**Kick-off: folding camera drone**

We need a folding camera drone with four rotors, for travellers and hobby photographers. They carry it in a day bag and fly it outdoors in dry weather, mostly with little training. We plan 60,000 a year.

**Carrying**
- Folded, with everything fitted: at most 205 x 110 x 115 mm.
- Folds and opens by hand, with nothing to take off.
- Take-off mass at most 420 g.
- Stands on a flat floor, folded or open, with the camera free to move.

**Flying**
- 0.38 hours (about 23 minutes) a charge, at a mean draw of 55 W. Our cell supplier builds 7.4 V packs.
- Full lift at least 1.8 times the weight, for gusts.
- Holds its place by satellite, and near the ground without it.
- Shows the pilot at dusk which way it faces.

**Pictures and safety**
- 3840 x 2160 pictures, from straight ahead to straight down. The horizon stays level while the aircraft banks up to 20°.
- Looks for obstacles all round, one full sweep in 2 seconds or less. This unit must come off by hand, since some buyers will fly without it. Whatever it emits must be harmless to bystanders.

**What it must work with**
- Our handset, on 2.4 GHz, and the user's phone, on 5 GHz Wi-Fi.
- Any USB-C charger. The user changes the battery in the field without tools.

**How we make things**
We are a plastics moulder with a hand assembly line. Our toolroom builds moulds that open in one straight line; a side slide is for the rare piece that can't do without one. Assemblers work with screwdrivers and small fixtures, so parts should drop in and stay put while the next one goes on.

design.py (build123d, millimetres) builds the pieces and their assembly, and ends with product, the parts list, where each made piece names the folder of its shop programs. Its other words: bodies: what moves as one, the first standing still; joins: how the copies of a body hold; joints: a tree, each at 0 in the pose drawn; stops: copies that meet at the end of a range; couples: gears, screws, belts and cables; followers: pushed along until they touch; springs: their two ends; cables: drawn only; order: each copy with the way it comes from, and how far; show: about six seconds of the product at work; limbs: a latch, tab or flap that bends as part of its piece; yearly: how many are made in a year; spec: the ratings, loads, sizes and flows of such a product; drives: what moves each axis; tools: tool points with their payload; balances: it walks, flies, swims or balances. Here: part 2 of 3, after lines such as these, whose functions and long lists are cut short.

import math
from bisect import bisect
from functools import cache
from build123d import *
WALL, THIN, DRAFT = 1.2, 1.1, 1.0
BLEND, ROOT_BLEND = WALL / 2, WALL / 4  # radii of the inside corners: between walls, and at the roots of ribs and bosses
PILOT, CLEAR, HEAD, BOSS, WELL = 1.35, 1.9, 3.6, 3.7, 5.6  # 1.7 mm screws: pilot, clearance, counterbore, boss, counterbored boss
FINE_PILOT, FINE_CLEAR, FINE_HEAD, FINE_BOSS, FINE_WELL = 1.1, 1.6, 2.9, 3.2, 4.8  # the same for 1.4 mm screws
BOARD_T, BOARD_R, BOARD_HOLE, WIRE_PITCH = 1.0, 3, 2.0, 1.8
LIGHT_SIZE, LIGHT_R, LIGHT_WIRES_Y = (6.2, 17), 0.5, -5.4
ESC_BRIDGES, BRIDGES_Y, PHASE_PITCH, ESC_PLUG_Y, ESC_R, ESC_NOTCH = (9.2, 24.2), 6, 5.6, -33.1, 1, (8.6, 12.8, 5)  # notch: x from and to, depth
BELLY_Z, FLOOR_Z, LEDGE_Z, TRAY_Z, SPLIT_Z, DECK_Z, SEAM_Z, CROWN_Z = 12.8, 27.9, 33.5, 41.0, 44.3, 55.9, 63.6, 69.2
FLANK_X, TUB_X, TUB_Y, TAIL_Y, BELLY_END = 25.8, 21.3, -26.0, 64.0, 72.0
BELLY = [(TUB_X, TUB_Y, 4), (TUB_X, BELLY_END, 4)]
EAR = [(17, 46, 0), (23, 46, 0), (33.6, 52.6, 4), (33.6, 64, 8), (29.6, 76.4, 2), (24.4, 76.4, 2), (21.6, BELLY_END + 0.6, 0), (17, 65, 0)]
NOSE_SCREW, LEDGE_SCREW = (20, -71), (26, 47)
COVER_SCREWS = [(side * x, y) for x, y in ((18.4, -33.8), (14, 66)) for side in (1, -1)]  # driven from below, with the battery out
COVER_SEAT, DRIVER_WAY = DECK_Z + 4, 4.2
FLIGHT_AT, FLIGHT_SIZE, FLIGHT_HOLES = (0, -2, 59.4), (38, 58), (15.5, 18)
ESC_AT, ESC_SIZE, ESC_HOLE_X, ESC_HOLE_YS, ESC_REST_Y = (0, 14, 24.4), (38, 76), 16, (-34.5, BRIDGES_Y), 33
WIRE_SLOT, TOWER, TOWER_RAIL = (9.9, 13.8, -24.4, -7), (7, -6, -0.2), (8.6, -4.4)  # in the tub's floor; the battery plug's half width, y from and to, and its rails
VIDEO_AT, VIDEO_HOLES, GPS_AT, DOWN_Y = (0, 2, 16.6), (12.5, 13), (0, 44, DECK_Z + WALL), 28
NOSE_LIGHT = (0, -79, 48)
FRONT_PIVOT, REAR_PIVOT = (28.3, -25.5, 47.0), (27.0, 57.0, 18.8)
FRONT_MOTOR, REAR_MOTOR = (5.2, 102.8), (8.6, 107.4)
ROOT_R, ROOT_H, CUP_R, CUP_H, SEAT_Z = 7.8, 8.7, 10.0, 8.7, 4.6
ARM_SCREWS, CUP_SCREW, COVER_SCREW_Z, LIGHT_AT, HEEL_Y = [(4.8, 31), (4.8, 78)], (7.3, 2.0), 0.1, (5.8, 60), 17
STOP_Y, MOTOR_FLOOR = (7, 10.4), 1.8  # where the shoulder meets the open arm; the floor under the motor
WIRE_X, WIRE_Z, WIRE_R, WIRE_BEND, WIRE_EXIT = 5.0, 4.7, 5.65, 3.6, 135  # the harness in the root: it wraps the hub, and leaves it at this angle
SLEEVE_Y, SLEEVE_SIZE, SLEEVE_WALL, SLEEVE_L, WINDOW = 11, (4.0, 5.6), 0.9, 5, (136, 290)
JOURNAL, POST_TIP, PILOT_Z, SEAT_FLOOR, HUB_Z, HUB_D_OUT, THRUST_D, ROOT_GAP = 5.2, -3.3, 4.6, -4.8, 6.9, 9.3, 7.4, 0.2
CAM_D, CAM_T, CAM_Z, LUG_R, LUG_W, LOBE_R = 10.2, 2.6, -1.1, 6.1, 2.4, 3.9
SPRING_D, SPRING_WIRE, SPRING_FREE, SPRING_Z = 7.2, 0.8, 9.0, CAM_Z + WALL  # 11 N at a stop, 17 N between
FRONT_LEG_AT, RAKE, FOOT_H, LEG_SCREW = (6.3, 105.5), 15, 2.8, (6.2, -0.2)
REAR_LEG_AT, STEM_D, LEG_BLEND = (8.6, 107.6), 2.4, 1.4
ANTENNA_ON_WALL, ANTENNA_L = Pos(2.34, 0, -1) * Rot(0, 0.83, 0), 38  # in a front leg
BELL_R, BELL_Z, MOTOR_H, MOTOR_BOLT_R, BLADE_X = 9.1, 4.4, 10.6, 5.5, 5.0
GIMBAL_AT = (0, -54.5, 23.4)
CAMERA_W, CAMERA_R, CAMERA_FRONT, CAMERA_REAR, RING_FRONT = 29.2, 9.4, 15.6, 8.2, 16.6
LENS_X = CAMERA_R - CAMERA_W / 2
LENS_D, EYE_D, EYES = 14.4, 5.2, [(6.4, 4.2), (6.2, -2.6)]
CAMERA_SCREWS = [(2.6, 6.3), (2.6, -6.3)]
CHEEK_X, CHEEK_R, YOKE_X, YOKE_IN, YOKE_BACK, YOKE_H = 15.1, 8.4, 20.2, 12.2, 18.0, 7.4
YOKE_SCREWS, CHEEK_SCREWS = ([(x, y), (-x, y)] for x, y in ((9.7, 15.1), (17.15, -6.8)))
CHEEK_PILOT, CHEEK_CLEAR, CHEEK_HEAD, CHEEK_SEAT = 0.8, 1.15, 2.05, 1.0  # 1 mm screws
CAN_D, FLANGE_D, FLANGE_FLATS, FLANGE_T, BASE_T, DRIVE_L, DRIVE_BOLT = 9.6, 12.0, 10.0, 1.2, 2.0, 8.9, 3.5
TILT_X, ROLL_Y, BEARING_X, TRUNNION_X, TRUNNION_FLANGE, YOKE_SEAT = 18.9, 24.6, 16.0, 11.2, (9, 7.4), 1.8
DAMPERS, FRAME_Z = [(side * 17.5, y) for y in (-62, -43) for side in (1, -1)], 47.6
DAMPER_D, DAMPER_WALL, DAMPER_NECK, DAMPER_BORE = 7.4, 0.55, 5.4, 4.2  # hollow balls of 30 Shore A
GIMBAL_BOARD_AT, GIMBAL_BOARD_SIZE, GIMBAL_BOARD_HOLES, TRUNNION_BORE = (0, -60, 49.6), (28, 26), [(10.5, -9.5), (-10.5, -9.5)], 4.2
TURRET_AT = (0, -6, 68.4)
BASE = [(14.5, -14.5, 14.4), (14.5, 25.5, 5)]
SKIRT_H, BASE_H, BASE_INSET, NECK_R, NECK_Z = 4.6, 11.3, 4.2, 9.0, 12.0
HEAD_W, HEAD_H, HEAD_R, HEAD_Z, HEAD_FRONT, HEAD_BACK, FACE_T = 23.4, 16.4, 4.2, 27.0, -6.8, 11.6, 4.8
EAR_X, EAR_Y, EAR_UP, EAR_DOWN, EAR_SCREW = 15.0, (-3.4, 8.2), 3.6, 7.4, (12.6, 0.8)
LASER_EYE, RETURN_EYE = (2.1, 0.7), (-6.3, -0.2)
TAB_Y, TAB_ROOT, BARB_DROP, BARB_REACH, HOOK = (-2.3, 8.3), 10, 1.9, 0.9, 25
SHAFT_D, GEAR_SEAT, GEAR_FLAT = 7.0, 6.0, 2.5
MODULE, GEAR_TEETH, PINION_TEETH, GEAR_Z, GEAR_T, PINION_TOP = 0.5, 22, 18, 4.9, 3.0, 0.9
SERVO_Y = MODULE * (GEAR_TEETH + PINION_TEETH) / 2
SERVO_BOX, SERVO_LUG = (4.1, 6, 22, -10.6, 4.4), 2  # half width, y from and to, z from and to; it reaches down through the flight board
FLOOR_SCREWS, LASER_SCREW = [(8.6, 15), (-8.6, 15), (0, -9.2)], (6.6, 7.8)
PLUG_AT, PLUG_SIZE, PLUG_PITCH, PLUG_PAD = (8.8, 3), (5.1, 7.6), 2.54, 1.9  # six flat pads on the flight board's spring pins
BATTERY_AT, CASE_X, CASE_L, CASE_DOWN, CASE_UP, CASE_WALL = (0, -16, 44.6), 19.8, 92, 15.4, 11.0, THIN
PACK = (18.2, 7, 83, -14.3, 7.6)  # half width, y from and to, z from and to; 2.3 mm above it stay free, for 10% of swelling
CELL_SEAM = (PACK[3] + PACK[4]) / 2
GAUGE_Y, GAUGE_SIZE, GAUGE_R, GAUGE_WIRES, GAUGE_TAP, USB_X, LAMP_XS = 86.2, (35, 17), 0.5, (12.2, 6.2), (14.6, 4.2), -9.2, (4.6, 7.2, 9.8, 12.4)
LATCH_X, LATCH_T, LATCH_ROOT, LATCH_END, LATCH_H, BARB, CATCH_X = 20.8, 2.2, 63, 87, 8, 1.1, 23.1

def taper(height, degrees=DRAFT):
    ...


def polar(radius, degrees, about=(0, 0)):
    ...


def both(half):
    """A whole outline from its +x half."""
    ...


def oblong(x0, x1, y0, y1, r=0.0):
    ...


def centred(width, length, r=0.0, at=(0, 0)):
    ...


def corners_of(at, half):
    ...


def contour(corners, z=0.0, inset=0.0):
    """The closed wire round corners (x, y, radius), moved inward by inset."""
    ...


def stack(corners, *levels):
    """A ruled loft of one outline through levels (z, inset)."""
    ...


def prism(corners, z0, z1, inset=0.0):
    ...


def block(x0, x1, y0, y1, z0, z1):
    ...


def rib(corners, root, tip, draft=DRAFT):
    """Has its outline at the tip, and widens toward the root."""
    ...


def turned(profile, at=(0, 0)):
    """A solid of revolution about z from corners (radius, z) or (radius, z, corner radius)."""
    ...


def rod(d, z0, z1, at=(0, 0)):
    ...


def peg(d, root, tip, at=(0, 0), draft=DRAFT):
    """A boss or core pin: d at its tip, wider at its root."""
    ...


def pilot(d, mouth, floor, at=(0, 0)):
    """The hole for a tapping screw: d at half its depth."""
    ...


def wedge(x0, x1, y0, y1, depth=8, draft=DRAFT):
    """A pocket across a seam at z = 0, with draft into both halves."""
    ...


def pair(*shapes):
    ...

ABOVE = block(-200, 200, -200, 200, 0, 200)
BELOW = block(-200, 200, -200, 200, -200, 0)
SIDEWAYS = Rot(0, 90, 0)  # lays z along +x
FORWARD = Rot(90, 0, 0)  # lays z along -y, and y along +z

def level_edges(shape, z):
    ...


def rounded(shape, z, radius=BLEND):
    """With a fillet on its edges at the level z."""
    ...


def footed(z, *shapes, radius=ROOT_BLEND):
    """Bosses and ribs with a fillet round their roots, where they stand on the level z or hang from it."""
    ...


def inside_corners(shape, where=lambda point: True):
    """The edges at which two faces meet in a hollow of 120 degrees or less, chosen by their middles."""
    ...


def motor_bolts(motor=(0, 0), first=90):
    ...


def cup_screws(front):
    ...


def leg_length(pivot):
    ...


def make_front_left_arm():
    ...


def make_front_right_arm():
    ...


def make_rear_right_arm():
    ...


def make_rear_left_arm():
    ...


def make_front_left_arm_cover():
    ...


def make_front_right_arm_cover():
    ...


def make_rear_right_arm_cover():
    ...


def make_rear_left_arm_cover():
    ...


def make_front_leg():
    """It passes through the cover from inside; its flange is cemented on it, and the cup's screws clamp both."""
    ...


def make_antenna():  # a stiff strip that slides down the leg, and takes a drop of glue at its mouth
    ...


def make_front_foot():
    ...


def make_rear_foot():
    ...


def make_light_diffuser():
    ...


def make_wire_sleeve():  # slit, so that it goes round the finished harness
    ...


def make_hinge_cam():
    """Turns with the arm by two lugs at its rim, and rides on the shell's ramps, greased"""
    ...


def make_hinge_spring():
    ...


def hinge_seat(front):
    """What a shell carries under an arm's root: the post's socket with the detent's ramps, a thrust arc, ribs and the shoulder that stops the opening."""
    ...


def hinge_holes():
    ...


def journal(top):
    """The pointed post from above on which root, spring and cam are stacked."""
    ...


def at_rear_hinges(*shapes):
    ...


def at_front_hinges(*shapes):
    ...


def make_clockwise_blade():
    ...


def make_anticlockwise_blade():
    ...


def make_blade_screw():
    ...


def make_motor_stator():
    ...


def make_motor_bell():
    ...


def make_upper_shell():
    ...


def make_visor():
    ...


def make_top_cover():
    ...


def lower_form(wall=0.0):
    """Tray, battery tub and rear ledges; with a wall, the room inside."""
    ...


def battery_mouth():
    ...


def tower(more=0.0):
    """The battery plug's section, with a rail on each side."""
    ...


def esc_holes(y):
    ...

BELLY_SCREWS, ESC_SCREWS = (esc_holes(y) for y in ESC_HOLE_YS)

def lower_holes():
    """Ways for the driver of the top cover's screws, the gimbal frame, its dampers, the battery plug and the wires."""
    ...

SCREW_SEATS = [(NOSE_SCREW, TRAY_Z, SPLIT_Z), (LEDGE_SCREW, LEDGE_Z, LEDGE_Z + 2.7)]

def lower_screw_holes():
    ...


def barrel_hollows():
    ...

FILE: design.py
def make_lower_shell():
    floor, tray, ledge = FLOOR_Z + WALL, TRAY_Z + WALL, LEDGE_Z - REAR_PIVOT[2]
    with BuildPart() as part:
        add(lower_form())
        add(prism(both([(TUB_X - WALL, TAIL_Y - 3, 0), (TUB_X - WALL, BELLY_END, 4)]), FLOOR_Z, floor))
        add(at_rear_hinges(footed(ledge, peg(12.4, ledge + 0.5, ROOT_H + ROOT_GAP)), peg(THRUST_D, ROOT_H + 1, ROOT_H), footed(ROOT_H, journal(ROOT_H + 1))))
        add(lower_form(WALL), mode=Mode.SUBTRACT)
        add(battery_mouth(), mode=Mode.SUBTRACT)
        add(barrel_hollows(), mode=Mode.SUBTRACT)
        add(at_front_hinges(*hinge_seat(True)))
        # counterbored seats for the shell screws, and lips that centre the upper shell
        add(pair(*(footed(z + WALL, peg(WELL, z + WALL, top, at)) & lower_form(WALL / 2) for at, z, top in SCREW_SEATS)))
        add(pair(*(footed(tray, rib(oblong(23.4, FLANK_X - WALL - 0.2, y, y + 10), tray, SPLIT_Z + 1.4)).fuse(block(24, FLANK_X - 0.6, y, y + 10, tray, SPLIT_Z - 0.1)) for y in (-8, 22))))
        # ribs before the battery plug and posts behind its rails, which also stop the battery; seats of the speed-control board; the nose light's posts
        add(pair(rib(oblong(3.4, 4.5, TUB_Y + 0.6, BATTERY_AT[1] + TOWER[1] - 0.35), floor - 0.1, tray - 0.2, 0.55)))
        fillet(inside_corners(part.part, lambda at: abs(at.X) < 5 and TUB_Y < at.Y < BATTERY_AT[1] and at.Z < TRAY_Z), ROOT_BLEND)
        add(pair(footed(floor, rib(oblong(TOWER[0] + 0.4, 9.4, BATTERY_AT[1] + TOWER_RAIL[1] + 0.36, BATTERY_AT[1] + 0.03), floor - 0.1, BATTERY_AT[2] - 3, 0.7))))
        add(footed(FLOOR_Z, *(peg(BOSS, FLOOR_Z, ESC_AT[2], at) for at in BELLY_SCREWS + ESC_SCREWS), *(peg(1.6, FLOOR_Z, ESC_AT[2], at) for at in esc_holes(ESC_REST_Y))))
        add(pair(footed(tray, rib(oblong(6.9, 8.2, NOSE_LIGHT[1] + 0.06, NOSE_LIGHT[1] + 2.4), tray, NOSE_LIGHT[2] + 3, 0.55)), block(7, 8.1, NOSE_LIGHT[1] - 1.4, NOSE_LIGHT[1] + 0.5, tray - 0.1, NOSE_LIGHT[2] - 3.1)))
        add([*lower_holes(), *lower_screw_holes()], mode=Mode.SUBTRACT)
    return part.part


@cache
def belly_form(wall=0.0):
    top, knee = FLOOR_Z + (1 if wall else 0), BELLY_Z + 2.4
    with BuildPart() as form:
        add(stack(both(BELLY), (BELLY_Z + wall, 2.6 + wall * 0.4), (knee + wall * 0.4, taper(FLOOR_Z - knee) + wall), (top, wall - taper(top - FLOOR_Z))))
        if wall:
            fillet(level_edges(form.part, BELLY_Z + wall) + level_edges(form.part, knee + wall * 0.4), WALL)
    return form.part.solid()


def belly_notches():
    """Where the rear roots swing through the side walls, and where air and the camera's lead come through the front."""
    return pair(rib([(18.8, 49, 0), (22, 44, 0), (40, 44, 0), (40, 80, 0), (22, 80, 0), (18.8, 68, 0)], FLOOR_Z + 1, BELLY_Z + 3.3, 2.5),
                rib(oblong(7.6, 12.4, TUB_Y - 2, TUB_Y + 3), FLOOR_Z + 1, 18.6, 3))


def ear_rooms():
    room = [(16.6, 47.2, 0), (22.7, 47.2, 1), (32.4, 53.3, 3), (32.4, 63.8, 7), (28.7, 75.2, 1), (25, 75.2, 1), (22.4, BELLY_END - 0.6, 1), (16.6, 61.3, 0)]
    return pair(rounded(prism(room, BELLY_Z + WALL, BELLY_Z + 3.8), BELLY_Z + WALL))


def belly_counterbores():
    return [peg(HEAD, BELLY_Z - 1, ESC_AT[2] - BOARD_T - WALL, at) for at in BELLY_SCREWS]


def belly_vents():
    return [prism(centred(1.4, 12, 0.6, (side * x, y)), BELLY_Z - 1, BELLY_Z + 2) for side in (1, -1) for x in (3, 6, 9) for y in (-12, 3, 46)] + [
        prism(centred(1.4, 14, 0.6, (side * x, 28)), BELLY_Z - 1, BELLY_Z + 2) for side in (1, -1) for x in (9, 12, 15)]


def make_belly_cover():
    floor, rim, board = BELLY_Z + WALL, BELLY_Z + 3.3, ESC_AT[2] - BOARD_T
    wells, video = BELLY_SCREWS, corners_of(VIDEO_AT, VIDEO_HOLES)
    with BuildPart() as part:
        add(belly_form())
        add(pair(stack(EAR, (BELLY_Z, 0.6), (BELLY_Z + 0.6, 0.05), (rim, 0))))
        fillet(inside_corners(part.part, lambda at: at.Y < EAR[0][1] + 1), BLEND)
        add(belly_form(WALL), mode=Mode.SUBTRACT)
        add(belly_notches(), mode=Mode.SUBTRACT)
        add(ear_rooms(), mode=Mode.SUBTRACT)
        add([shape & Compound(pair(prism(EAR, BELLY_Z, FLOOR_Z, 0.06))) for shape in at_rear_hinges(*hinge_seat(False))])
        # wells for the front screws, seats of the video module, and the downward camera's pocket
        add(footed(floor, *(peg(WELL + 0.2, floor, board, at) for at in wells), *(peg(BOSS, floor, VIDEO_AT[2], at) for at in video), prism(centred(10.4, 10.4, 1, (0, DOWN_Y)), floor, floor + 2.8)))
        add(prism(centred(8.2, 8.2, 0, (0, DOWN_Y)), floor, floor + 3), mode=Mode.SUBTRACT)
        add([*at_rear_hinges(*hinge_holes()), *belly_counterbores(), *(rod(CLEAR, floor, board, at) for at in wells), *(rod(PILOT, BELLY_Z - 1, VIDEO_AT[2], at) for at in video[::3]),
             rod(5, BELLY_Z - 1, floor, (0, DOWN_Y)), *(rod(DRIVER_WAY, BELLY_Z - 1, floor, at) for at in COVER_SCREWS[2:]), *belly_vents()], mode=Mode.SUBTRACT)
    return part.part


# ---------------------------------------------------------------- Gimbal
def flange(z0, z1, play=0.0):
    """A disc with two flats, by which shells hold a motor."""
    return rod(FLANGE_D + 2 * play, z0 - play, z1 + play) & block(-10, 10, -FLANGE_FLATS / 2 - play, FLANGE_FLATS / 2 + play, -50, 50)


def make_gimbal_stator():
    with BuildPart() as part:
        add([flange(0, BASE_T), rod(7, BASE_T, DRIVE_L - 2.4)])
        add([rod(1.6, -1, BASE_T, (side * DRIVE_BOLT, 0)) for side in (1, -1)], mode=Mode.SUBTRACT)
    return part.part


def make_gimbal_rotor():
    with BuildPart() as part:
        add([rod(CAN_D, BASE_T + 0.1, DRIVE_L - FLANGE_T), flange(DRIVE_L - FLANGE_T, DRIVE_L)])
        add(rod(7.1, 0, DRIVE_L - 2.3), mode=Mode.SUBTRACT)
    return part.part


def make_tilt_trunnion():
    shoulder, end = BEARING_X - TRUNNION_X, BEARING_X + 2.4 - TRUNNION_X
    with BuildPart() as part:
        add(prism(centred(*TRUNNION_FLANGE, 0.6), 0, FLANGE_T))
        add(turned([(0, 0.5), (3.4, 0.5), (3.4, shoulder), (2.96, shoulder), (2.96, end - 0.3), (2.7, end), (0, end)]))
        add([peg(0.8, shoulder - 0.1, end - 0.5, polar(2.645, 45 * k), 0.2) for k in range(8)])  # ribs that the bearing's ring crushes
        add(peg(TRUNNION_BORE - 0.1, -1, end + 1, draft=0.55), mode=Mode.SUBTRACT)  # the camera lead's plug passes it end first
    return part.part


def ring(bore, outside, height):
    with BuildPart() as part:
        with BuildSketch():
            Circle(outside / 2)
            if bore:
                Circle(bore / 2, mode=Mode.SUBTRACT)
        extrude(amount=height)
    return part.part


def make_bearing_inner():  # MR106
    return ring(6, 7.95, 2.5)


def make_bearing_outer():  # MR106
    return ring(8.05, 10, 2.5)


# The camera's shells have z along the line of sight, y up, and their seam through the tilt axis.
@cache
def camera_form(depth, wall=0.0):
    way, end = math.copysign(1, depth), abs(depth) - wall * (1.7 if depth > 0 else 1)
    start = -1 if wall else 0
    body = stack(centred(CAMERA_W, 2 * CAMERA_R + 0.1, CAMERA_R), (way * start, wall + start * taper(1)), (way * end, wall + taper(end)))
    return body.fillet(2.6 - wall, body.faces().sort_by(Axis.Z)[-1 if depth > 0 else 0].edges())


def camera_seats(depth):
    """Blocks at both ends of a shell, and the pockets in them for the tilt motor's rotor and the trunnion."""
    rotor, trunnion = Pos(TILT_X, 0, 0) * Rot(0, -90, 0), Pos(-TRUNNION_X, 0, 0) * Rot(0, -90, 0)
    slot = lambda x, width: wedge(x - 0.11, x + FLANGE_T + 0.11, -width / 2 - 0.08, width / 2 + 0.08, 16) & camera_form(depth, THIN - 0.02)
    blocks = [rib(oblong(TILT_X - DRIVE_L - 1.2, 16, -6.2, 6.2), depth, 0), rib(oblong(-16, 1.2 - TRUNNION_X, -5, 5), depth, 0)]
    pockets = [slot(TILT_X - DRIVE_L, FLANGE_FLATS), rotor * rod(CAN_D + 0.1, 0, DRIVE_L - 0.5),
               slot(-TRUNNION_X - FLANGE_T, TRUNNION_FLANGE[1]), trunnion * rod(6.9, 0.5, 8), trunnion * rod(TRUNNION_BORE, -2, 0.5)]
    return [shape & camera_form(depth, THIN / 2) for shape in blocks], pockets


def lens_recesses():
    lens, glass = (LENS_X, 0), RING_FRONT - 1.3
    steps = [(0, RING_FRONT + 0.1), (LENS_D / 2 + 0.6, RING_FRONT + 0.1), (LENS_D / 2 + 0.05, RING_FRONT - 0.5), (LENS_D / 2 + 0.05, glass), (6.0, glass), (5.0, glass - 0.7), (4.4, glass - 0.7),
             (3.5, glass - 1.4), (2.9, glass - 1.4), (2.2, glass - 2.0), (2.2, glass - 3.1), (0, glass - 3.1)]
    eye = [(0, CAMERA_FRONT + 0.1), (EYE_D / 2 + 0.1, CAMERA_FRONT + 0.1), (EYE_D / 2 - 0.55, CAMERA_FRONT - 0.8), (0, CAMERA_FRONT - 0.8)]
    return [turned(steps, lens), turned(eye, EYES[0]) - peg(3.0, CAMERA_FRONT - 1, CAMERA_FRONT - 0.2, EYES[0], 10), turned(eye, EYES[1])]


MODULE_FRONT = RING_FRONT - 4.3


def make_camera_front_shell():
    lens = (LENS_X, 0)
    blocks, pockets = camera_seats(CAMERA_FRONT)
    with BuildPart() as part:
        add(camera_form(CAMERA_FRONT))
        add(turned([(0, 11), (CAMERA_R - 0.35, 11), (CAMERA_R - 0.45, RING_FRONT, 0.5), (0, RING_FRONT)], lens))
        add(camera_form(CAMERA_FRONT, THIN), mode=Mode.SUBTRACT)
        add(turned([(0, 14.4), (6.9, 14.4), (4.6, MODULE_FRONT), (4.5, MODULE_FRONT - 2), (3.55, MODULE_FRONT - 2), (3.55, MODULE_FRONT), (0, MODULE_FRONT)], lens))
        add(lens_recesses(), mode=Mode.SUBTRACT)
        add(blocks + [shape & camera_form(CAMERA_FRONT, THIN / 2) for x, y in CAMERA_SCREWS for shape in
                      (peg(FINE_BOSS, CAMERA_FRONT, 0, (x, y)), rib(oblong(x - 0.6, x + 0.6, y, 1.6 * y), CAMERA_FRONT, 0.4))])
        add(pockets + [pilot(FINE_PILOT, -0.1, 4.8, at) for at in CAMERA_SCREWS], mode=Mode.SUBTRACT)
    return part.part


def camera_counterbores():
    return [peg(FINE_HEAD, -CAMERA_REAR - 1, -WALL, at) for at in CAMERA_SCREWS]


def make_camera_rear_shell():
    blocks, pockets = camera_seats(-CAMERA_REAR)
    with BuildPart() as part:
        add(camera_form(-CAMERA_REAR))
        add(camera_form(-CAMERA_REAR, THIN), mode=Mode.SUBTRACT)
        add(blocks + [peg(FINE_WELL, -CAMERA_REAR, 0, at) & camera_form(-CAMERA_REAR, THIN / 2) for at in CAMERA_SCREWS])
        add(peg(2.6, 0.5 - CAMERA_REAR, 1.5, (LENS_X, 0)))  # presses the camera module into its socket
        add(pockets + camera_counterbores() + [rod(FINE_CLEAR, -3, 1, at) for at in CAMERA_SCREWS], mode=Mode.SUBTRACT)
    return part.part


def camera_module(height, barrel, square):
    with BuildPart() as part:
        Box(square, square, height / 2, align=(Align.CENTER, Align.CENTER, Align.MIN))
        add(turned([(0, 1), (barrel / 2, 1), (barrel / 2, height), (1.5, height), (1.1, height - 0.4), (0, height - 0.1)]))
    return part.part


def make_camera_module():  # M7 lens
    return camera_module(MODULE_FRONT - 1.5, 7, 8.4)


def make_downward_camera():
    return camera_module(2.4, 4.8, 8)


def make_lens_window():
    return ring(0, LENS_D, 0.7)


def make_small_window():  # before the laser's receiver; on the camera it is an ornament with nothing behind it
    with BuildPart() as part:
        add(turned([(0, 0), (1.7, 0), (1.7, 0.45), (1.2, 0.45), (1.0, 0.3), (0, 0.6)]))
    return part.part


YOKE = both([(CHEEK_X + 0.3, YOKE_IN, 2.5), (CHEEK_X + 0.3, 2, 0), (YOKE_X, 2, 0), (YOKE_X, YOKE_BACK, 2.6)])
ROLL_MOTOR, TILT_STATOR = Pos(0, ROLL_Y, 0) * FORWARD, Pos(TILT_X, 0, 0) * Rot(0, -90, 0)
TILT_ROTOR = FORWARD * TILT_STATOR
TILT_BEARING = Pos(-BEARING_X, 0, 0) * Rot(0, -90, 0)


def yoke_pockets():
    """Hollows of the U, seats of both motors and the bearing, and ways for the leads"""
    room = lambda corners: stack(corners, (THIN - YOKE_H, taper(YOKE_H)), (0, 0), (YOKE_H - THIN, taper(YOKE_H)))
    across = lambda d, x0, x1, half=9, draft=DRAFT: SIDEWAYS * rod(d, x0 - 1, x1 + 1) & wedge(x0, x1, -half, half, 8, draft)
    rotor_y = ROLL_Y - DRIVE_L
    inner, outer, front, back = CHEEK_X + 0.3 + THIN, YOKE_X - THIN, YOKE_IN + THIN, YOKE_BACK - THIN
    corner = [(inner, 6.8, 0), (outer, 6.8, 0), (outer, back, 1.5), (12.3, back, 0), (12.3, front, 0), (inner, front, 3)]
    return [*pair(room(corner), block(13.2, 15.2, 15, 20, -2.5, 2.5), block(17.4, 18.9, 2, 8, -2.5, 2.5)), prism([(-18.5, 2, 0), (-19.8, 2, 0), (-19.8, 5.2, 0), (-19, 7, 0), (-18.5, 7, 0)], -1.2, 1.2), room(oblong(-7, 7, front, 14.5)),
            ROLL_MOTOR * flange(0, DRIVE_L + 1, 0.05) & wedge(-9, 9, rotor_y - 0.1, rotor_y + FLANGE_T + 0.1), ROLL_MOTOR * rod(CAN_D + 0.1, 0, DRIVE_L - 0.5),
            across(FLANGE_D + 0.1, TILT_X - BASE_T - 0.11, TILT_X + 0.11, FLANGE_FLATS / 2 + 0.07), TILT_STATOR * rod(CAN_D + 0.3, 1, 6),
            across(10, -BEARING_X - 2.6, 0.1 - BEARING_X), across(8.6, -BEARING_X - 3.9, 2 - BEARING_X, draft=3)]


def yoke_half(way):
    """Half of a hollow U with a domed cheek at each end."""
    cheek = [(0, CHEEK_X - 0.15, 0), (CHEEK_R, CHEEK_X, 0), (CHEEK_R, 18.8, 0), (CHEEK_R - 0.5, 19.4, 0), (7.2, 19.45, 0), (6.9, 20.3, 0), (5.4, 20.8, 6), (0, 21.0, 0)]
    with BuildPart() as part:
        add(stack(YOKE, (0, 0), (way * (YOKE_H - 0.9), taper(YOKE_H)), (way * YOKE_H, 1)))
        add(pair(Solid.revolve(Face(contour([(x, way * r, radius) for r, x, radius in cheek])), 180, Axis.X)))
        for pocket in yoke_pockets():
            add(pocket, mode=Mode.SUBTRACT)
    return part.part


def yoke_pilots():
    return [pilot(FINE_PILOT, 0.1, -3.8, at) for at in YOKE_SCREWS] + [pilot(CHEEK_PILOT, 0.1, -2.5, at) for at in CHEEK_SCREWS]


def make_yoke_upper_half():
    with BuildPart() as part:
        add(yoke_half(1))
        for places, head, clear, seat in ((YOKE_SCREWS, FINE_HEAD, FINE_CLEAR, YOKE_SEAT), (CHEEK_SCREWS, CHEEK_HEAD, CHEEK_CLEAR, CHEEK_SEAT)):
            add([peg(head, 10, seat, at) for at in places] + [rod(clear, -1, 3, at) for at in places], mode=Mode.SUBTRACT)
    return part.part


def make_yoke_lower_half():
    with BuildPart() as part:
        add(yoke_half(-1))
        add(yoke_pilots(), mode=Mode.SUBTRACT)
    return part.part


FRAME_Y, FRAME_T, MOTOR_PAD_Z = GIMBAL_AT[1] + ROLL_Y, 1.3, GIMBAL_AT[2] + 7


def frame_bolt_holes():
    return [Pos(0, 0, GIMBAL_AT[2]) * FORWARD * rod(1.8, -FRAME_Y + 1, -FRAME_Y - FRAME_T - 1, (side * DRIVE_BOLT, 0)) for side in (1, -1)]


def gimbal_board_screws():
    return [(GIMBAL_BOARD_AT[0] + x, GIMBAL_BOARD_AT[1] + y) for x, y in GIMBAL_BOARD_HOLES]


def make_gimbal_frame():
    """A ribbed plate on the dampers, with a channel down to the roll motor"""
    top, foot_z, board_z = FRAME_Z + WALL, GIMBAL_AT[2] - 7, GIMBAL_BOARD_AT[2]
    plate = both([(13.4, -72.4, 2), (13.4, -66.2, 1), (21.7, -66.2, 4), (21.7, -38.8, 4), (8.2, -38.8, 2), (8.2, FRAME_Y + FRAME_T + 0.3, 0)])
    section = lambda z, outer, inner, tip, front, back, r: contour(both([(inner, FRAME_Y + front, r), (inner + 0.12, FRAME_Y - tip, 0), (outer - 0.12, FRAME_Y - tip, 0), (outer, FRAME_Y, 0), (outer, FRAME_Y + FRAME_T + back, 0)]), z)
    channel = Solid.make_loft([section(foot_z, 7.8, 6.6, 1.5, 0, -0.07, 0.5), section(MOTOR_PAD_Z, 7.96, 6.44, 4, 0, 0.09, 0.5), section(FRAME_Z, 8.15, 6.25, 5, -0.2, 0.28, 0.9)], ruled=True)
    with BuildPart() as part:
        add(footed(FRAME_Z, channel, radius=BLEND))
        add(footed(FRAME_Z, *pair(rib(oblong(6.6, 7.8, -64, FRAME_Y - 4), FRAME_Z, FRAME_Z - 3.4)), radius=BLEND))
        add(prism(plate, 0, top), mode=Mode.INTERSECT)
        add(prism(plate, FRAME_Z, top))
        add(footed(FRAME_Z, *(peg(BOSS, FRAME_Z, FRAME_Z - 1.8, at) for at in gimbal_board_screws())))
        add(footed(top, *(peg(d, top, board_z, (x, y + back)) for x, y in gimbal_board_screws() for d, back in ((BOSS, 0), (1.6, 20)))))
        add([*(rod(DAMPER_NECK, FRAME_Z - 1, top + 1, at) for at in DAMPERS), *(rod(PILOT, FRAME_Z - 2, board_z, at) for at in gimbal_board_screws()), prism(centred(10, 22, 3, (0, -53)), FRAME_Z - 1, top + 1)], mode=Mode.SUBTRACT)
        add(frame_bolt_holes(), mode=Mode.SUBTRACT)
    return part.part


def damper_halves(half):
    return turned([*half, *((r, FRAME_Z - TRAY_Z - WALL - z, *corner) for r, z, *corner in reversed(half))])


def damper_hollow():
    return damper_halves([(0, -WALL - 1), (DAMPER_BORE / 2, -WALL - 1), (DAMPER_BORE / 2, 1.4), (DAMPER_D / 2 - DAMPER_WALL, 2.0, 0.8)])


def make_gimbal_damper():
    """A thin hollow ball between two necks: 0.5 N/mm, so the gimbal bounces at 45 Hz, a third of the rotors' speed in hover"""
    neck = DAMPER_NECK / 2
    with BuildPart() as part:
        add(damper_halves([(0, -WALL - 1), (neck, -WALL - 1), (neck + 0.6, -WALL - 0.5), (neck + 0.6, -WALL), (neck, -WALL), (neck, 0), (neck + 0.6, 0), (neck + 0.6, 0.55), (neck, 0.6), (neck, 1.1), (DAMPER_D / 2, 1.7, 1.3)]))
        add(damper_hollow(), mode=Mode.SUBTRACT)
    return part.part


# ---------------------------------------------------------------- Turret
@cache
def base_form(wall=0.0):
    slope = Plane.YZ * prism([(-30, -5, 0), (35, -5, 0), (35, 0.6 - wall * 1.1, 0), (8, 14 - wall * 1.1, 0), (-30, 14, 0)], -20, 20)
    top = BASE_H - wall
    return stack(both(BASE), (-1 if wall else 0, wall), (SKIRT_H - wall * 0.3, wall + 0.1), (top, BASE_INSET + wall * 0.55)) & slope


def tab_slits():
    # they run on from the skirt up the cone beside each pad, so that its barb can swing clear
    return pair(*(stack(oblong(9.2, 16, y - 0.45, y + 0.45), (-3, -taper(SKIRT_H + 3, 3)), (SKIRT_H, 0), (TAB_ROOT, taper(TAB_ROOT - SKIRT_H))) for y in TAB_Y))


def make_turret_base():
    side, rise = BASE[0][0], BASE_H - SKIRT_H
    on_cone = lambda z, proud: (side - 0.1 - (z - SKIRT_H) * (BASE_INSET - 0.1) / rise + proud, z, 0)
    with BuildPart() as part:
        add(base_form())
        # squeeze pads with three grooves each
        add(pair(FORWARD * prism([on_cone(SKIRT_H, -0.4), on_cone(SKIRT_H, -0.01), on_cone(SKIRT_H + 0.8, 0.55), on_cone(BASE_H - 0.8, 0.55), on_cone(BASE_H - 0.1, -0.4)], -TAB_Y[1] + 0.55, -TAB_Y[0] - 0.55)))
        for z in (5.9, 7.5, 9.1):
            x = on_cone(z, 0.05)[0]
            add(pair(block(x, 16, TAB_Y[0] + 1.6, TAB_Y[1] - 1.6, z, z + 0.9)), mode=Mode.SUBTRACT)
        add(base_form(THIN), mode=Mode.SUBTRACT)
        add(tab_slits(), mode=Mode.SUBTRACT)
        # barbs under the pads; they are hooked, so that a pull draws them further in
        add(pair(FORWARD * prism([(side - THIN, 0.5, 0), (side - THIN, -3.9, 0), (side - 0.2, -3.9, 0), (side + BARB_REACH, -BARB_DROP - 0.1, 0), (side + BARB_REACH, taper(BARB_REACH, HOOK) - BARB_DROP, 0),
                                  (side, -BARB_DROP, 0), (side, 0, 0), (side - 0.3, 0.5, 0)], -6, 0)))
        # journal, screw bosses and the rib that clamps the servo's lugs on the floor
        add(rod(SHAFT_D + 2.6, GEAR_Z + GEAR_T + 0.15, NECK_Z))
        add(turned([(0, 0), (SHAFT_D / 2 + 0.1 - taper(NECK_Z), 0), (SHAFT_D / 2 + 0.1, NECK_Z - 0.3), (SHAFT_D / 2 + 0.5, NECK_Z + 0.1), (0, NECK_Z + 0.1)]), mode=Mode.SUBTRACT)
        add([peg(BOSS, BASE_H, WALL, at) & base_form(THIN / 2) for at in FLOOR_SCREWS] + [rib(oblong(-4, 4, 17, 18), BASE_H, SERVO_BOX[4]) & base_form(THIN / 2)])
        add([pilot(PILOT, WALL - 0.1, 6.6, at) for at in FLOOR_SCREWS], mode=Mode.SUBTRACT)
    return part.part


def servo_pocket(wall):
    half, y0, y1, *_ = SERVO_BOX
    return stack(oblong(-half, half, y0, y1, 0.4), (-3 - (0 if wall else 0.1), -0.05 - wall), (WALL + (0 if wall else 0.1), -0.12 - wall))


def make_turret_floor():
    with BuildPart() as part:
        add(prism(both(BASE), 0, WALL, THIN + 0.15))
        add([*pair(block(12.4, 16, TAB_Y[0] - 0.5, TAB_Y[1] + 0.5, -1, 2)), block(-16, 16, BASE[1][1] - 1.8, 30, -1, 2)], mode=Mode.SUBTRACT)
        add(servo_pocket(THIN))
        add([servo_pocket(0), prism(centred(*PLUG_SIZE, 0, PLUG_AT), -1, 2, -0.05)] + [rod(CLEAR, -1, 2, at) for at in FLOOR_SCREWS], mode=Mode.SUBTRACT)
    return part.part


PLUG_DROP = TURRET_AT[2] - FLIGHT_AT[2] - BOARD_T


def plug_pins(d, z0, z1):
    return [rod(d, z0, z1, (PLUG_PITCH * i / 2, PLUG_PITCH * j)) for i in (1, -1) for j in (-1, 0, 1)]


def make_turret_plug():  # z = 0 on the flight board; its pads take the pins up to 0.8 mm off centre
    with BuildPart() as part:
        add([prism(centred(*PLUG_SIZE), PLUG_DROP - 0.4, PLUG_DROP + WALL), prism(centred(*PLUG_SIZE), PLUG_DROP + WALL, PLUG_DROP + WALL + 0.8, -0.4), *plug_pins(PLUG_PAD, PLUG_DROP - 0.6, PLUG_DROP)])
    return part.part


def make_turret_socket():  # its pins as they stand, pressed in by 0.9 of their 1.4 mm
    with BuildPart() as part:
        add([prism(centred(*PLUG_SIZE), 0, 2.9), *plug_pins(1.5, 0, PLUG_DROP - 1.6), *plug_pins(1.0, 0, PLUG_DROP - 0.6)])
    return part.part


def d_section(d, flat, z0, z1):
    return rod(d, z0, z1) & block(-d, flat, -d, d, z0, z1)


def make_servo_case():
    half, y0, y1, z0, z1 = SERVO_BOX
    with BuildPart() as part:
        add([prism(oblong(-half, half, y0 - SERVO_Y, y1 - SERVO_Y, 0.5), z0, z1), prism(oblong(-3, 3, y0 - SERVO_Y - SERVO_LUG, y1 - SERVO_Y + SERVO_LUG, 0.5), WALL, WALL + 1)])
        add(rod(3.06, z1 - 3, z1), mode=Mode.SUBTRACT)
    return part.part


def make_servo_output():
    with BuildPart() as part:
        add([rod(3, SERVO_BOX[4] - 2.95, GEAR_Z - 0.2), d_section(3, 1.1, GEAR_Z - 0.2, GEAR_Z + GEAR_T - PINION_TOP)])
        add(rod(CHEEK_PILOT, GEAR_Z - 0.7, GEAR_Z + GEAR_T), mode=Mode.SUBTRACT)
    return part.part


def spur_gear(teeth, bore, flat, top=0.0, backlash=0.08):
    """Involute teeth of 20 degrees, on a bore with one flat; with a top, that is closed but for a screw."""
    pitch = MODULE * teeth / 2
    base, tip, root = pitch * math.cos(math.radians(20)), pitch + MODULE, pitch - 1.25 * MODULE
    involute = lambda r: math.degrees(math.tan(math.acos(base / r)) - math.acos(base / r))
    half = lambda r: 90 / teeth - math.degrees(backlash / 2 / pitch) + involute(pitch) - involute(r)
    edges = []
    for k in range(teeth):
        spot = lambda r, angle: Vector(*polar(r, 360 * k / teeth + angle))
        flank = lambda way: [spot(r, way * half(r)) for r in (base, pitch, tip)]
        corners = [spot(root, half(base) - 360 / teeth), spot(root, -half(base)), flank(-1)[0]]
        edges += [Edge.make_line(*corners[:2]), Edge.make_line(*corners[1:]), Edge.make_three_point_arc(*flank(-1)), Edge.make_line(flank(-1)[2], flank(1)[2]),
                  Edge.make_three_point_arc(*flank(1)[::-1]), Edge.make_line(flank(1)[0], spot(root, half(base)))]
    with BuildPart() as part:
        extrude(Face(Wire(edges)), GEAR_T, dir=(0, 0, 1))
        add([d_section(bore, flat, -1, GEAR_T - top), rod(CHEEK_CLEAR, 0, GEAR_T)], mode=Mode.SUBTRACT)
    return part.part


def make_turret_pinion():
    return spur_gear(PINION_TEETH, 3.06, 1.13, PINION_TOP)


def make_turret_gear():
    return spur_gear(GEAR_TEETH, GEAR_SEAT + 0.06, GEAR_FLAT + 0.03)


# The head's shells have z = 0 at their seam.
HEAD_OUTLINE = [(x * (HEAD_W / 2 - taper(HEAD_H / 2)), y * HEAD_H / 2, HEAD_R) for x, y in ((-1, -1), (1, -1), (1, 1), (-1, 1))]


@cache
def head_form(way, wall=0.0):
    """One half of the head with its ears; with a wall, the room inside, open to the front."""
    top, start, ear = HEAD_H / 2, -1 if wall else 0, EAR_UP if way > 0 else EAR_DOWN
    half = HEAD_W / 2 - taper(top)
    section = both([(HEAD_W / 2 - taper(1) * (start - wall), way * (start - wall), 0), (half, way * top, HEAD_R)])
    with BuildPart() as form:
        add(FORWARD * prism(section, -HEAD_BACK - 1, 1 - HEAD_FRONT, wall))
        add(stack(oblong(-20, 20, HEAD_FRONT - (3 if wall else 0.0), HEAD_BACK), (way * -1, wall - taper(1, 0.6)), (way * 9, wall + taper(9, 0.6))), mode=Mode.INTERSECT)
        add(stack(both([(EAR_X, EAR_Y[0], 3), (EAR_X, EAR_Y[1], 0.6)]), (way * start, wall), (way * (ear - wall), wall + taper(ear))))
    return form.part.solid()


def head_cuts():
    """Counterbores in the ears, and the buzzer's slot on top."""
    top = HEAD_H / 2
    return [*pair(peg(FINE_HEAD, top + 1, WALL, EAR_SCREW)), stack(centred(9.2, 5.6, 2.7, (0, -0.4)), (top - 0.9, 0.7), (top + 0.1, -0.1)), prism(centred(6.2, 2.4, 1.1, (0, -0.4)), top - 2.2, top)]


def make_head_upper_shell():
    with BuildPart() as part:
        add(head_form(1))
        add(head_form(1, THIN), mode=Mode.SUBTRACT)
        add([shape & head_form(1, 0.3) & ABOVE for shape in pair(peg(FINE_WELL, HEAD_H, 0, EAR_SCREW))])
        add(prism(centred(10.6, 7, 3.4, (0, -0.4)), HEAD_H / 2 - 2, HEAD_H / 2 - 0.5))
        add(head_cuts() + pair(rod(FINE_CLEAR, -1, 2, EAR_SCREW)), mode=Mode.SUBTRACT)
    return part.part


LASER_LUG_Z = -2.0


def neck_hollows():
    return [peg(2 * (NECK_R - THIN), 2 - HEAD_H / 2, NECK_Z - HEAD_Z + WALL), peg(3.2, NECK_Z - HEAD_Z + 2, GEAR_Z - HEAD_Z - 1)]


def make_head_lower_shell():
    neck, bottom, gear = NECK_Z - HEAD_Z, -HEAD_H / 2, GEAR_Z - HEAD_Z
    with BuildPart() as part:
        add(head_form(-1))
        add(turned([(0, bottom + 0.3), (NECK_R + 0.1, bottom + 0.3), (NECK_R, neck, 0.4), (0, neck)]) - block(-20, 20, -20, HEAD_FRONT + 0.1, bottom - 0.25, 0))
        add([peg(SHAFT_D - 2 * taper(neck - gear - GEAR_T), neck + 0.1, gear + GEAR_T), d_section(GEAR_SEAT, GEAR_FLAT, gear, gear + GEAR_T) & peg(GEAR_SEAT - 0.6, gear + 4, gear, draft=30)])
        add([head_form(-1, THIN), *neck_hollows()], mode=Mode.SUBTRACT)
        add(pair(peg(FINE_BOSS, 0.5 - EAR_DOWN, 0, EAR_SCREW), peg(FINE_BOSS, bottom + 0.6, LASER_LUG_Z, LASER_SCREW)))
        add(pair(pilot(FINE_PILOT, 0.1, -4.6, EAR_SCREW), pilot(FINE_PILOT, LASER_LUG_Z + 0.1, LASER_LUG_Z - 4.7, LASER_SCREW)), mode=Mode.SUBTRACT)
    return part.part


PANEL_Z = FACE_T - 0.7

def face_recesses():
    """The sunk panel with its two rimmed eyes; the large one lies in an oblong dish."""
    large = [(0, FACE_T), (4.5, FACE_T), (4.5, PANEL_Z - 0.3), (3.05, PANEL_Z - 1.3), (3.05, PANEL_Z - 2.0), (2.3, PANEL_Z - 2.0), (2.3, 0.9), (0, 0.9)]
    small = [(0, FACE_T), (2.0, FACE_T), (1.75, PANEL_Z - 0.6), (1.0, PANEL_Z - 0.6), (1.0, 0.9), (0, 0.9)]
    dish = centred(11.2, 9.8, 4.8, (LASER_EYE[0] + 0.7, LASER_EYE[1]))
    panel = stack(HEAD_OUTLINE, (PANEL_Z, 1.9), (FACE_T - 0.3, 1.8)).fuse(stack(HEAD_OUTLINE, (FACE_T - 0.3, 1.4), (FACE_T + 0.1, 1.2)))
    rims = [rib(centred(12.2, 10.8, 5.3, (LASER_EYE[0] + 0.7, LASER_EYE[1])), PANEL_Z - 0.1, PANEL_Z + 0.3, 10), peg(4.9, PANEL_Z - 0.1, PANEL_Z + 0.25, RETURN_EYE, 10)]
    return [panel - rims, stack(dish, (PANEL_Z - 0.25, 0.25), (FACE_T, -0.1)), turned(large, LASER_EYE), turned(small, RETURN_EYE)]


def make_head_face():  # z along the line of sight, y up
    with BuildPart() as part:
        add(stack(HEAD_OUTLINE, (0, -0.05), (FACE_T - 0.4, 0.15), (FACE_T, 0.5)))
        add(prism(HEAD_OUTLINE, -1.5, 0, THIN + 0.05))
        add(stack(HEAD_OUTLINE, (-2, THIN + 1.0), (PANEL_Z - WALL, THIN + 1.1)) - turned([(0, 1), (4, 1), (6, PANEL_Z - 0.8), (0, PANEL_Z - 0.8)], LASER_EYE) - peg(5, PANEL_Z, 2.2, RETURN_EYE), mode=Mode.SUBTRACT)
        add(face_recesses(), mode=Mode.SUBTRACT)
    return part.part


def make_laser_window():
    return ring(0, 6, 0.7)


def make_laser_module():
    with BuildPart() as part:
        add([prism(oblong(-8.6, 8.6, -4.6, 5.6, 0.5), -4.6, 4.6), prism(oblong(-8.6, 8.6, 5, 9.8, 1), LASER_LUG_Z, LASER_LUG_Z + 1.0)])
        add([FORWARD * rod(d, 4, 0.5 - HEAD_FRONT, at) for d, at in ((6, LASER_EYE), (3.6, RETURN_EYE))])
        add(pair(rod(FINE_CLEAR, -5, 0, LASER_SCREW)), mode=Mode.SUBTRACT)
    return part.part


# ---------------------------------------------------------------- Battery
CASE = both([(CASE_X, 0, 2), (CASE_X, CASE_L, 5)])
SWITCH_TRAVEL = 0.2
SOCKET_SIZE, BUTTON_D, BUTTON_PLAY, SWITCH_H, GUARD_D, GUARD_H = (14, 5.6), 3.8, 0.45, 2.5, 6.0, 1.0  # a PTS810 switch; the guard ring stands 1.05 over the button


def case_form(depth, wall=0.0):
    way, end = math.copysign(1, depth), abs(depth) - wall
    if wall:
        return stack(CASE, (-way, wall), (way * end, wall + taper(end, 0.7)))
    return rounded(stack(CASE, (0, 0), (depth, taper(end, 0.7))), depth, BLEND + CASE_WALL)


def case_ports():
    """Openings on the seam: the socket in front; USB-C, button and four lights behind."""
    tail = Pos(0, CASE_L + 0.6, 0) * FORWARD
    return [Pos(0, 1.6, 0) * FORWARD * prism(centred(*SOCKET_SIZE), 0, 2.2, -0.05), tail * prism(centred(9.6, 4.9, 0.8, (USB_X, 0)), 0, 2.6), tail * rod(BUTTON_D + 0.3, -GUARD_H, 2.2),
            *(tail * rod(1.3, 0, 2.6, (x, 0)) for x in LAMP_XS)]


def case_half(depth):
    way, floor = math.copysign(1, depth), depth - math.copysign(CASE_WALL, depth)
    (x, z), front, back = (size / 2 for size in GAUGE_SIZE), GAUGE_Y - BOARD_T - 0.15, GAUGE_Y + 0.15
    with BuildPart() as part:
        add(case_form(depth))
        add(Pos(0, CASE_L + GUARD_H, 0) * FORWARD * rod(GUARD_D, 0, GUARD_H + 0.5) & (ABOVE if way > 0 else BELOW))
        add(case_form(depth, CASE_WALL), mode=Mode.SUBTRACT)
        # slotted guides of the gauge board, and a rib between socket and pack
        add(pair(rib(oblong(x - 1.2, CASE_X - 0.8, front - THIN, back + THIN), floor + way * 0.1, 0, 0.55)))
        fillet(inside_corners(part.part, lambda at: 1 < abs(at.Z) < abs(floor) - 1 and at.Y < CASE_L - 0.5), BLEND + 0.2)
        fillet(inside_corners(part.part, lambda at: abs(at.Z - floor) < 0.01), BLEND)
        add(pair(stack(oblong(x - 2, x + 0.1, front, back), (-way, -taper(2, 0.55)), (way * (z + 0.05), taper(z - 1, 0.55)))), mode=Mode.SUBTRACT)
        add(footed(floor, rib(oblong(-7.4, 7.4, 5.85, 6.85), floor, 0, 0.55)))
        # the welded seam is stepped: a tongue on the lower case, a rebate in the upper
        if way < 0:
            add(prism(CASE, 0, 0.4, CASE_WALL - 0.45) - prism(CASE, -1, 1, CASE_WALL + 0.02))
        else:
            add(prism(CASE, -1, 0.45, CASE_WALL - 0.5), mode=Mode.SUBTRACT)
        add(case_ports(), mode=Mode.SUBTRACT)
    return part.part


def make_battery_lower_case():
    return case_half(-CASE_DOWN)


BARB_Y = TAIL_Y - WALL - BATTERY_AT[1] - 0.3


def make_battery_upper_case():
    outer = LATCH_X + LATCH_T
    latch = lambda barb: [(CASE_X - 0.5, LATCH_ROOT - 3, 0), (outer - 1, LATCH_ROOT - 3, 0), (outer, LATCH_ROOT - 1, 0), (outer, BARB_Y - 5, 0), (outer + barb, BARB_Y - 0.8, 0), (outer + barb, BARB_Y, 0),
                          (outer, BARB_Y, 0), (outer, LATCH_END - 6, 0), (outer + 1.6, LATCH_END - 4, 0.5), (outer + 1.6, LATCH_END, 0.8), (outer, LATCH_END, 0), (outer - 1.3, LATCH_END - 6, 0),
                          (LATCH_X, LATCH_ROOT, 0.4), (CASE_X - 0.5, LATCH_ROOT, 0)]  # it tapers from the root, which leaves 3 mm behind its pad; its barb leans with the shell's wall
    with BuildPart() as part:
        add(case_half(CASE_UP))
        add(pair(Solid.make_loft([contour(latch(BARB)), contour(latch(BARB - 0.3), LATCH_H, taper(LATCH_H, 0.55))], ruled=True)))
        fillet(inside_corners(part.part, lambda at: abs(at.X) > CASE_X - 0.3 and abs(at.Y - LATCH_ROOT) < 4), 0.5)
    return part.part


def make_cell_pack():
    half, y0, y1, z0, z1 = PACK
    with BuildPart() as part:
        add([FORWARD * rounded(prism(oblong(-half, half, a, b, 2), -y1, -y0), -y0) for a, b in ((z0, CELL_SEAM + 0.1), (CELL_SEAM - 0.1, z1))])
    return part.part


def make_cell_pad():  # 1.5 times as thick before it is squeezed
    with BuildPart() as part:
        add(block(-12, 12, PACK[2], GAUGE_Y - BOARD_T, -1, 5))
    return part.part


BLADES_X = (-5, -3, -1, 1, 3, 5)


def make_battery_socket():
    with BuildPart() as part:
        add(Pos(0, 5.7, 0) * FORWARD * prism(centred(*SOCKET_SIZE), 0, 5.7))
        add(block(-8, 8, CASE_WALL + 0.15, 2.6, -SOCKET_SIZE[1] / 2, SOCKET_SIZE[1] / 2))
        add([block(x - 0.3, x + 0.3, -1, 4.6, -1.8, 1.8) for x in BLADES_X], mode=Mode.SUBTRACT)
    return part.part


def make_battery_plug():  # stands on the speed-control board
    height = BATTERY_AT[2] - ESC_AT[2]
    with BuildPart() as part:
        add(prism(tower(), 0, height + 2.8))
        add([block(x - 0.3, x + 0.3, -0.2, 4.2, height - 1.6, height + 1.6) for x in BLADES_X])
    return part.part


def make_switch_base():
    with BuildPart() as part:
        Box(4.2, 3.2, 1.4, align=(Align.CENTER, Align.CENTER, Align.MIN))
        add(rod(1.86, 0.55, 1.4), mode=Mode.SUBTRACT)
    return part.part


def make_switch_plunger():
    with BuildPart() as part:
        add(rod(1.8, 0.55 + SWITCH_TRAVEL, SWITCH_H))
    return part.part


def make_power_button():
    wall = CASE_L - CASE_WALL - GAUGE_Y - SWITCH_H - BUTTON_PLAY
    with BuildPart() as part:
        add(turned([(0, 0), (1.1, 0), (1.15, wall - 1), (2.8, wall - 1), (2.8, wall), (BUTTON_D / 2, wall), (BUTTON_D / 2, wall + 1.5, 0.4), (0, wall + 1.5)]))
    return part.part


# ---------------------------------------------------------------- Boards and modules
def board(size, holes=(), radius=1.5, openings=()):
    with BuildPart() as part:
        with BuildSketch():
            RectangleRounded(*size, radius)
            for at in holes:
                with Locations(at):
                    Circle(BOARD_HOLE / 2, mode=Mode.SUBTRACT)
        extrude(amount=BOARD_T)
        for opening in openings:
            add(prism(oblong(*opening, BOARD_CUT_R), -1, 2), mode=Mode.SUBTRACT)
    return part.part


BOARD_CUT_R = 1
SERVO_HOLE = (-SERVO_BOX[0] - 0.8, SERVO_BOX[0] + 0.8, *(TURRET_AT[1] - FLIGHT_AT[1] + y for y in (SERVO_BOX[1] - 0.8, SERVO_BOX[2] + 0.8)))
ESC_HOLES = [(x, y - ESC_AT[1]) for x, y in BELLY_SCREWS + ESC_SCREWS]
ESC_NOTCHES = [(*sorted(side * x for x in ESC_NOTCH[:2]), -ESC_SIZE[1] / 2 - 2, ESC_NOTCH[2] - ESC_SIZE[1] / 2) for side in (1, -1)]


def make_flight_board():
    return board(FLIGHT_SIZE, corners_of((0, 0), FLIGHT_HOLES), BOARD_R, [SERVO_HOLE])


def make_speed_control_board():
    return board(ESC_SIZE, ESC_HOLES, ESC_R, ESC_NOTCHES)


def make_gimbal_board():
    return board(GIMBAL_BOARD_SIZE, GIMBAL_BOARD_HOLES, ESC_R)


def make_gauge_board():
    return board(GAUGE_SIZE, radius=GAUGE_R)


def make_light_board():
    return board(LIGHT_SIZE, radius=LIGHT_R)


def make_video_module():
    with BuildPart() as part:
        add(board((30, 31), corners_of((0, 0), VIDEO_HOLES)))
        add([prism(centred(19, 20, 0.6), BOARD_T, 3), block(-7, 7, -15, -11.5, BOARD_T, 2.2), block(-5, 5, 11.5, 15, BOARD_T, 2.6)])  # shield, camera socket, supply socket
    return part.part


def make_satellite_module():
    with BuildPart() as part:
        add([prism(centred(22, 22, 0.5), 0, 3), prism(centred(18, 18, 2), 3, 7), rod(2, 7, 7.4, (0, 1.5))])
    return part.part


def screw(d, length, head, height, point):
    """Pan head with a cross recess."""
    with BuildPart() as part:
        add(turned([(0, -length), (d / 2 - point * 0.5, -length), (d / 2, point - length), (d / 2, 0), (head / 2, 0), (head / 2, height, height * 0.55), (0, height)]))
        with BuildSketch(Plane.XY.offset(height)):
            Rectangle(d, d / 4)
            Rectangle(d / 4, d)
        extrude(amount=-0.6 * height, mode=Mode.SUBTRACT)
    return part.part


def tapping_screw(d, length):
    return screw(d, length, 1.9 * d, 0.83 * d, 0.8 * d)


def machine_screw(length):
    return screw(1.6, length, 3.2, 1.3, 0.2)


def washer_head_screw(length):
    with BuildPart() as part:
        add([machine_screw(length), rod(4.5, 0, 0.4)])
    return part.part


# ---------------------------------------------------------------- Places
UP = Rot(180, 0, 0)  # a screw driven from below
# name: (hand, front); hand 1 is the arm as it is drawn above, -1 its mirror image
ARMS = {"front left": (1, True), "front right": (-1, True), "rear right": (1, False), "rear left": (-1, False)}


def on_arm(name, x=0.0, y=0.0, z=0.0):
    hand, front = ARMS[name]
    px, py, pz = FRONT_PIVOT if front else REAR_PIVOT
    return Pos(px * hand * (1 if front else -1), py, pz) * Rot(0, 0, 0 if front else 180) * Pos(hand * x, y, z)


def on_motor(name, x=0.0, y=0.0, z=0.0):
    motor = FRONT_MOTOR if ARMS[name][1] else REAR_MOTOR
    return on_arm(name, motor[0] + x, motor[1] + y, SEAT_Z + z)


BLADES = {"outer": BLADE_X, "inner": -BLADE_X}
SWUNG = {("rear left", "outer"): 4, ("rear right", "outer"): -1}  # degrees that a free blade lies out from its arm


def blade_places(hand):
    # diagonal rotors share a hand, or it could not steer; so a side's rear blades have not the hand of its front ones
    return [on_motor(name, x, 0, MOTOR_H + 0.05) * Rot(0, 0, 180 + hand * SWUNG.get((name, which), 0)) for name in ARMS if ARMS[name][0] == hand for which, x in BLADES.items()]


def sides(x, y):
    return [(x, y), (-x, y)]


FRONT_ARMS, REAR_ARMS = list(ARMS)[:2], list(ARMS)[2:]
GIMBAL, TURRET, BATTERY = Pos(*GIMBAL_AT), Pos(*TURRET_AT), Pos(*BATTERY_AT)
CAMERA, HEAD_PLACE = GIMBAL * FORWARD, TURRET * Pos(0, 0, HEAD_Z)
FACE = HEAD_PLACE * Pos(0, HEAD_FRONT, 0) * FORWARD
PLUG = TURRET * Pos(*PLUG_AT, -PLUG_DROP)
GAUGE = BATTERY * Pos(0, GAUGE_Y, 0) * Rot(-90, 0, 0)
LEG_PLACES = [on_arm(name, *FRONT_LEG_AT, -WALL) * Rot(RAKE, 0, 0) for name in FRONT_ARMS]
HINGE_SCREWS = [on_arm(name, z=SEAT_FLOOR + 0.3) * UP for name in ARMS]
SHELL_SCREWS = {
    "nose": [Pos(*at, SPLIT_Z - WALL) * UP for at in sides(*NOSE_SCREW)],
    "ledge": [Pos(*at, LEDGE_Z + 2.7 - WALL) * UP for at in sides(*LEDGE_SCREW)],
    "cover": [Pos(*at, COVER_SEAT) * UP for at in COVER_SCREWS],
    "belly": [Pos(*at, ESC_AT[2] - BOARD_T - WALL) * UP for at in BELLY_SCREWS],
    "turret": [TURRET * Pos(*at) * UP for at in FLOOR_SCREWS]}
BOARD_SCREWS = {
    "flight": [Pos(*at, FLIGHT_AT[2] + BOARD_T) for at in corners_of(FLIGHT_AT, FLIGHT_HOLES)],
    "speed": [Pos(*at, ESC_AT[2] - BOARD_T) * UP for at in ESC_SCREWS],
    "gimbal": [Pos(*at, GIMBAL_BOARD_AT[2] + BOARD_T) for at in gimbal_board_screws()],
    "video": [Pos(*at, VIDEO_AT[2] + BOARD_T) for at in corners_of(VIDEO_AT, VIDEO_HOLES)[::3]]}
FINE_SCREWS = {
    **{name: [on_arm(name, *at, z) * UP for places, z in ((ARM_SCREWS, COVER_SCREW_Z), (cup_screws(front), -WALL)) for at in places] for name, (_, front) in ARMS.items()},
    "camera": [CAMERA * Pos(*at, -WALL) * UP for at in CAMERA_SCREWS],
    "yoke": [GIMBAL * Pos(*at, YOKE_SEAT) for at in YOKE_SCREWS],
    "ears": [HEAD_PLACE * Pos(*at, WALL) for at in sides(*EAR_SCREW)],
    "laser": [HEAD_PLACE * Pos(*at, LASER_LUG_Z + 1) for at in sides(*LASER_SCREW)]}
MOTOR_SCREWS = {name: [on_motor(name, *at, -MOTOR_FLOOR) * UP for at in motor_bolts()] for name in ARMS}
ROLL_SCREWS = [Pos(side * DRIVE_BOLT, FRAME_Y + FRAME_T + 0.02, GIMBAL_AT[2]) * Rot(-90, 0, 0) for side in (1, -1)]


def copies(shape, places):
    return [place * shape for place in (sum(places.values(), []) if isinstance(places, dict) else places)]


if __name__ == "__main__":
    assembly = Compound(children=[
        Location() * make_lower_shell(),  # Lower shell-1
        Location() * make_upper_shell(),  # Upper shell-1
        Location() * make_top_cover(),  # Top cover-1
        Location() * make_belly_cover(),  # Belly cover-1
        Location() * make_visor(),  # Visor-1
        on_arm("front left") * make_front_left_arm(),  # Front left arm-1
        on_arm("front right") * make_front_right_arm(),  # Front right arm-1
        on_arm("rear right") * make_rear_right_arm(),  # Rear right arm-1
        on_arm("rear left") * make_rear_left_arm(),  # Rear left arm-1
        on_arm("front left") * make_front_left_arm_cover(),  # Front left arm cover-1
        on_arm("front right") * make_front_right_arm_cover(),  # Front right arm cover-1
        on_arm("rear right") * make_rear_right_arm_cover(),  # Rear right arm cover-1
        on_arm("rear left") * make_rear_left_arm_cover(),  # Rear left arm cover-1
        *copies(make_front_leg(), LEG_PLACES),  # Front leg
        *copies(make_antenna(), [place * ANTENNA_ON_WALL for place in LEG_PLACES]),  # Antenna
        *copies(make_front_foot(), [place * Pos(0, 0, -leg_length(FRONT_PIVOT) / math.cos(math.radians(RAKE))) for place in LEG_PLACES]),  # Front foot
        *copies(make_rear_foot(), [on_arm(name, *REAR_LEG_AT, FOOT_H - REAR_PIVOT[2]) for name in REAR_ARMS]),  # Rear foot
        *copies(make_hinge_cam(), [on_arm(name, z=CAM_Z) for name in ARMS]),  # Hinge cam
        *copies(make_hinge_spring(), [on_arm(name, z=SPRING_Z) for name in ARMS]),  # Hinge spring
        *copies(make_wire_sleeve(), [on_arm(name, WIRE_X, SLEEVE_Y, WIRE_Z) * Rot(-90, 0, 0) for name in ARMS]),  # Wire sleeve
        *copies(make_light_diffuser(), [on_arm(name, *LIGHT_AT) for name in ARMS]),  # Light diffuser
        *copies(make_light_board(), [*(on_arm(name, *LIGHT_AT, 2.8 + BOARD_T) * Rot(0, 180, 0) for name in ARMS), Pos(*NOSE_LIGHT) * FORWARD * Rot(0, 0, 90)]),  # Light board
        *copies(make_motor_stator(), [on_motor(name) for name in ARMS]),  # Motor stator
        *copies(make_motor_bell(), [on_motor(name) for name in ARMS]),  # Motor bell
        *copies(make_clockwise_blade(), blade_places(1)),  # Clockwise blade
        *copies(make_anticlockwise_blade(), blade_places(-1)),  # Anticlockwise blade
        *copies(make_blade_screw(), [on_motor(name, x, 0, MOTOR_H) for name in ARMS for x in (BLADE_X, -BLADE_X)]),  # Blade screw
        Location() * make_gimbal_frame(),  # Gimbal frame-1
        *copies(make_gimbal_damper(), [Pos(*at, TRAY_Z + WALL) for at in DAMPERS]),  # Gimbal damper
        *copies(make_gimbal_stator(), [GIMBAL * ROLL_MOTOR, GIMBAL * TILT_STATOR]),  # Gimbal motor stator
        *copies(make_gimbal_rotor(), [GIMBAL * ROLL_MOTOR, GIMBAL * TILT_ROTOR]),  # Gimbal motor rotor
        GIMBAL * make_yoke_upper_half(),  # Yoke upper half-1
        GIMBAL * make_yoke_lower_half(),  # Yoke lower half-1
        GIMBAL * TILT_BEARING * make_bearing_inner(),  # Tilt bearing inner ring-1
        GIMBAL * TILT_BEARING * make_bearing_outer(),  # Tilt bearing outer ring-1
        CAMERA * Pos(-TRUNNION_X, 0, 0) * Rot(0, -90, 0) * make_tilt_trunnion(),  # Tilt trunnion-1
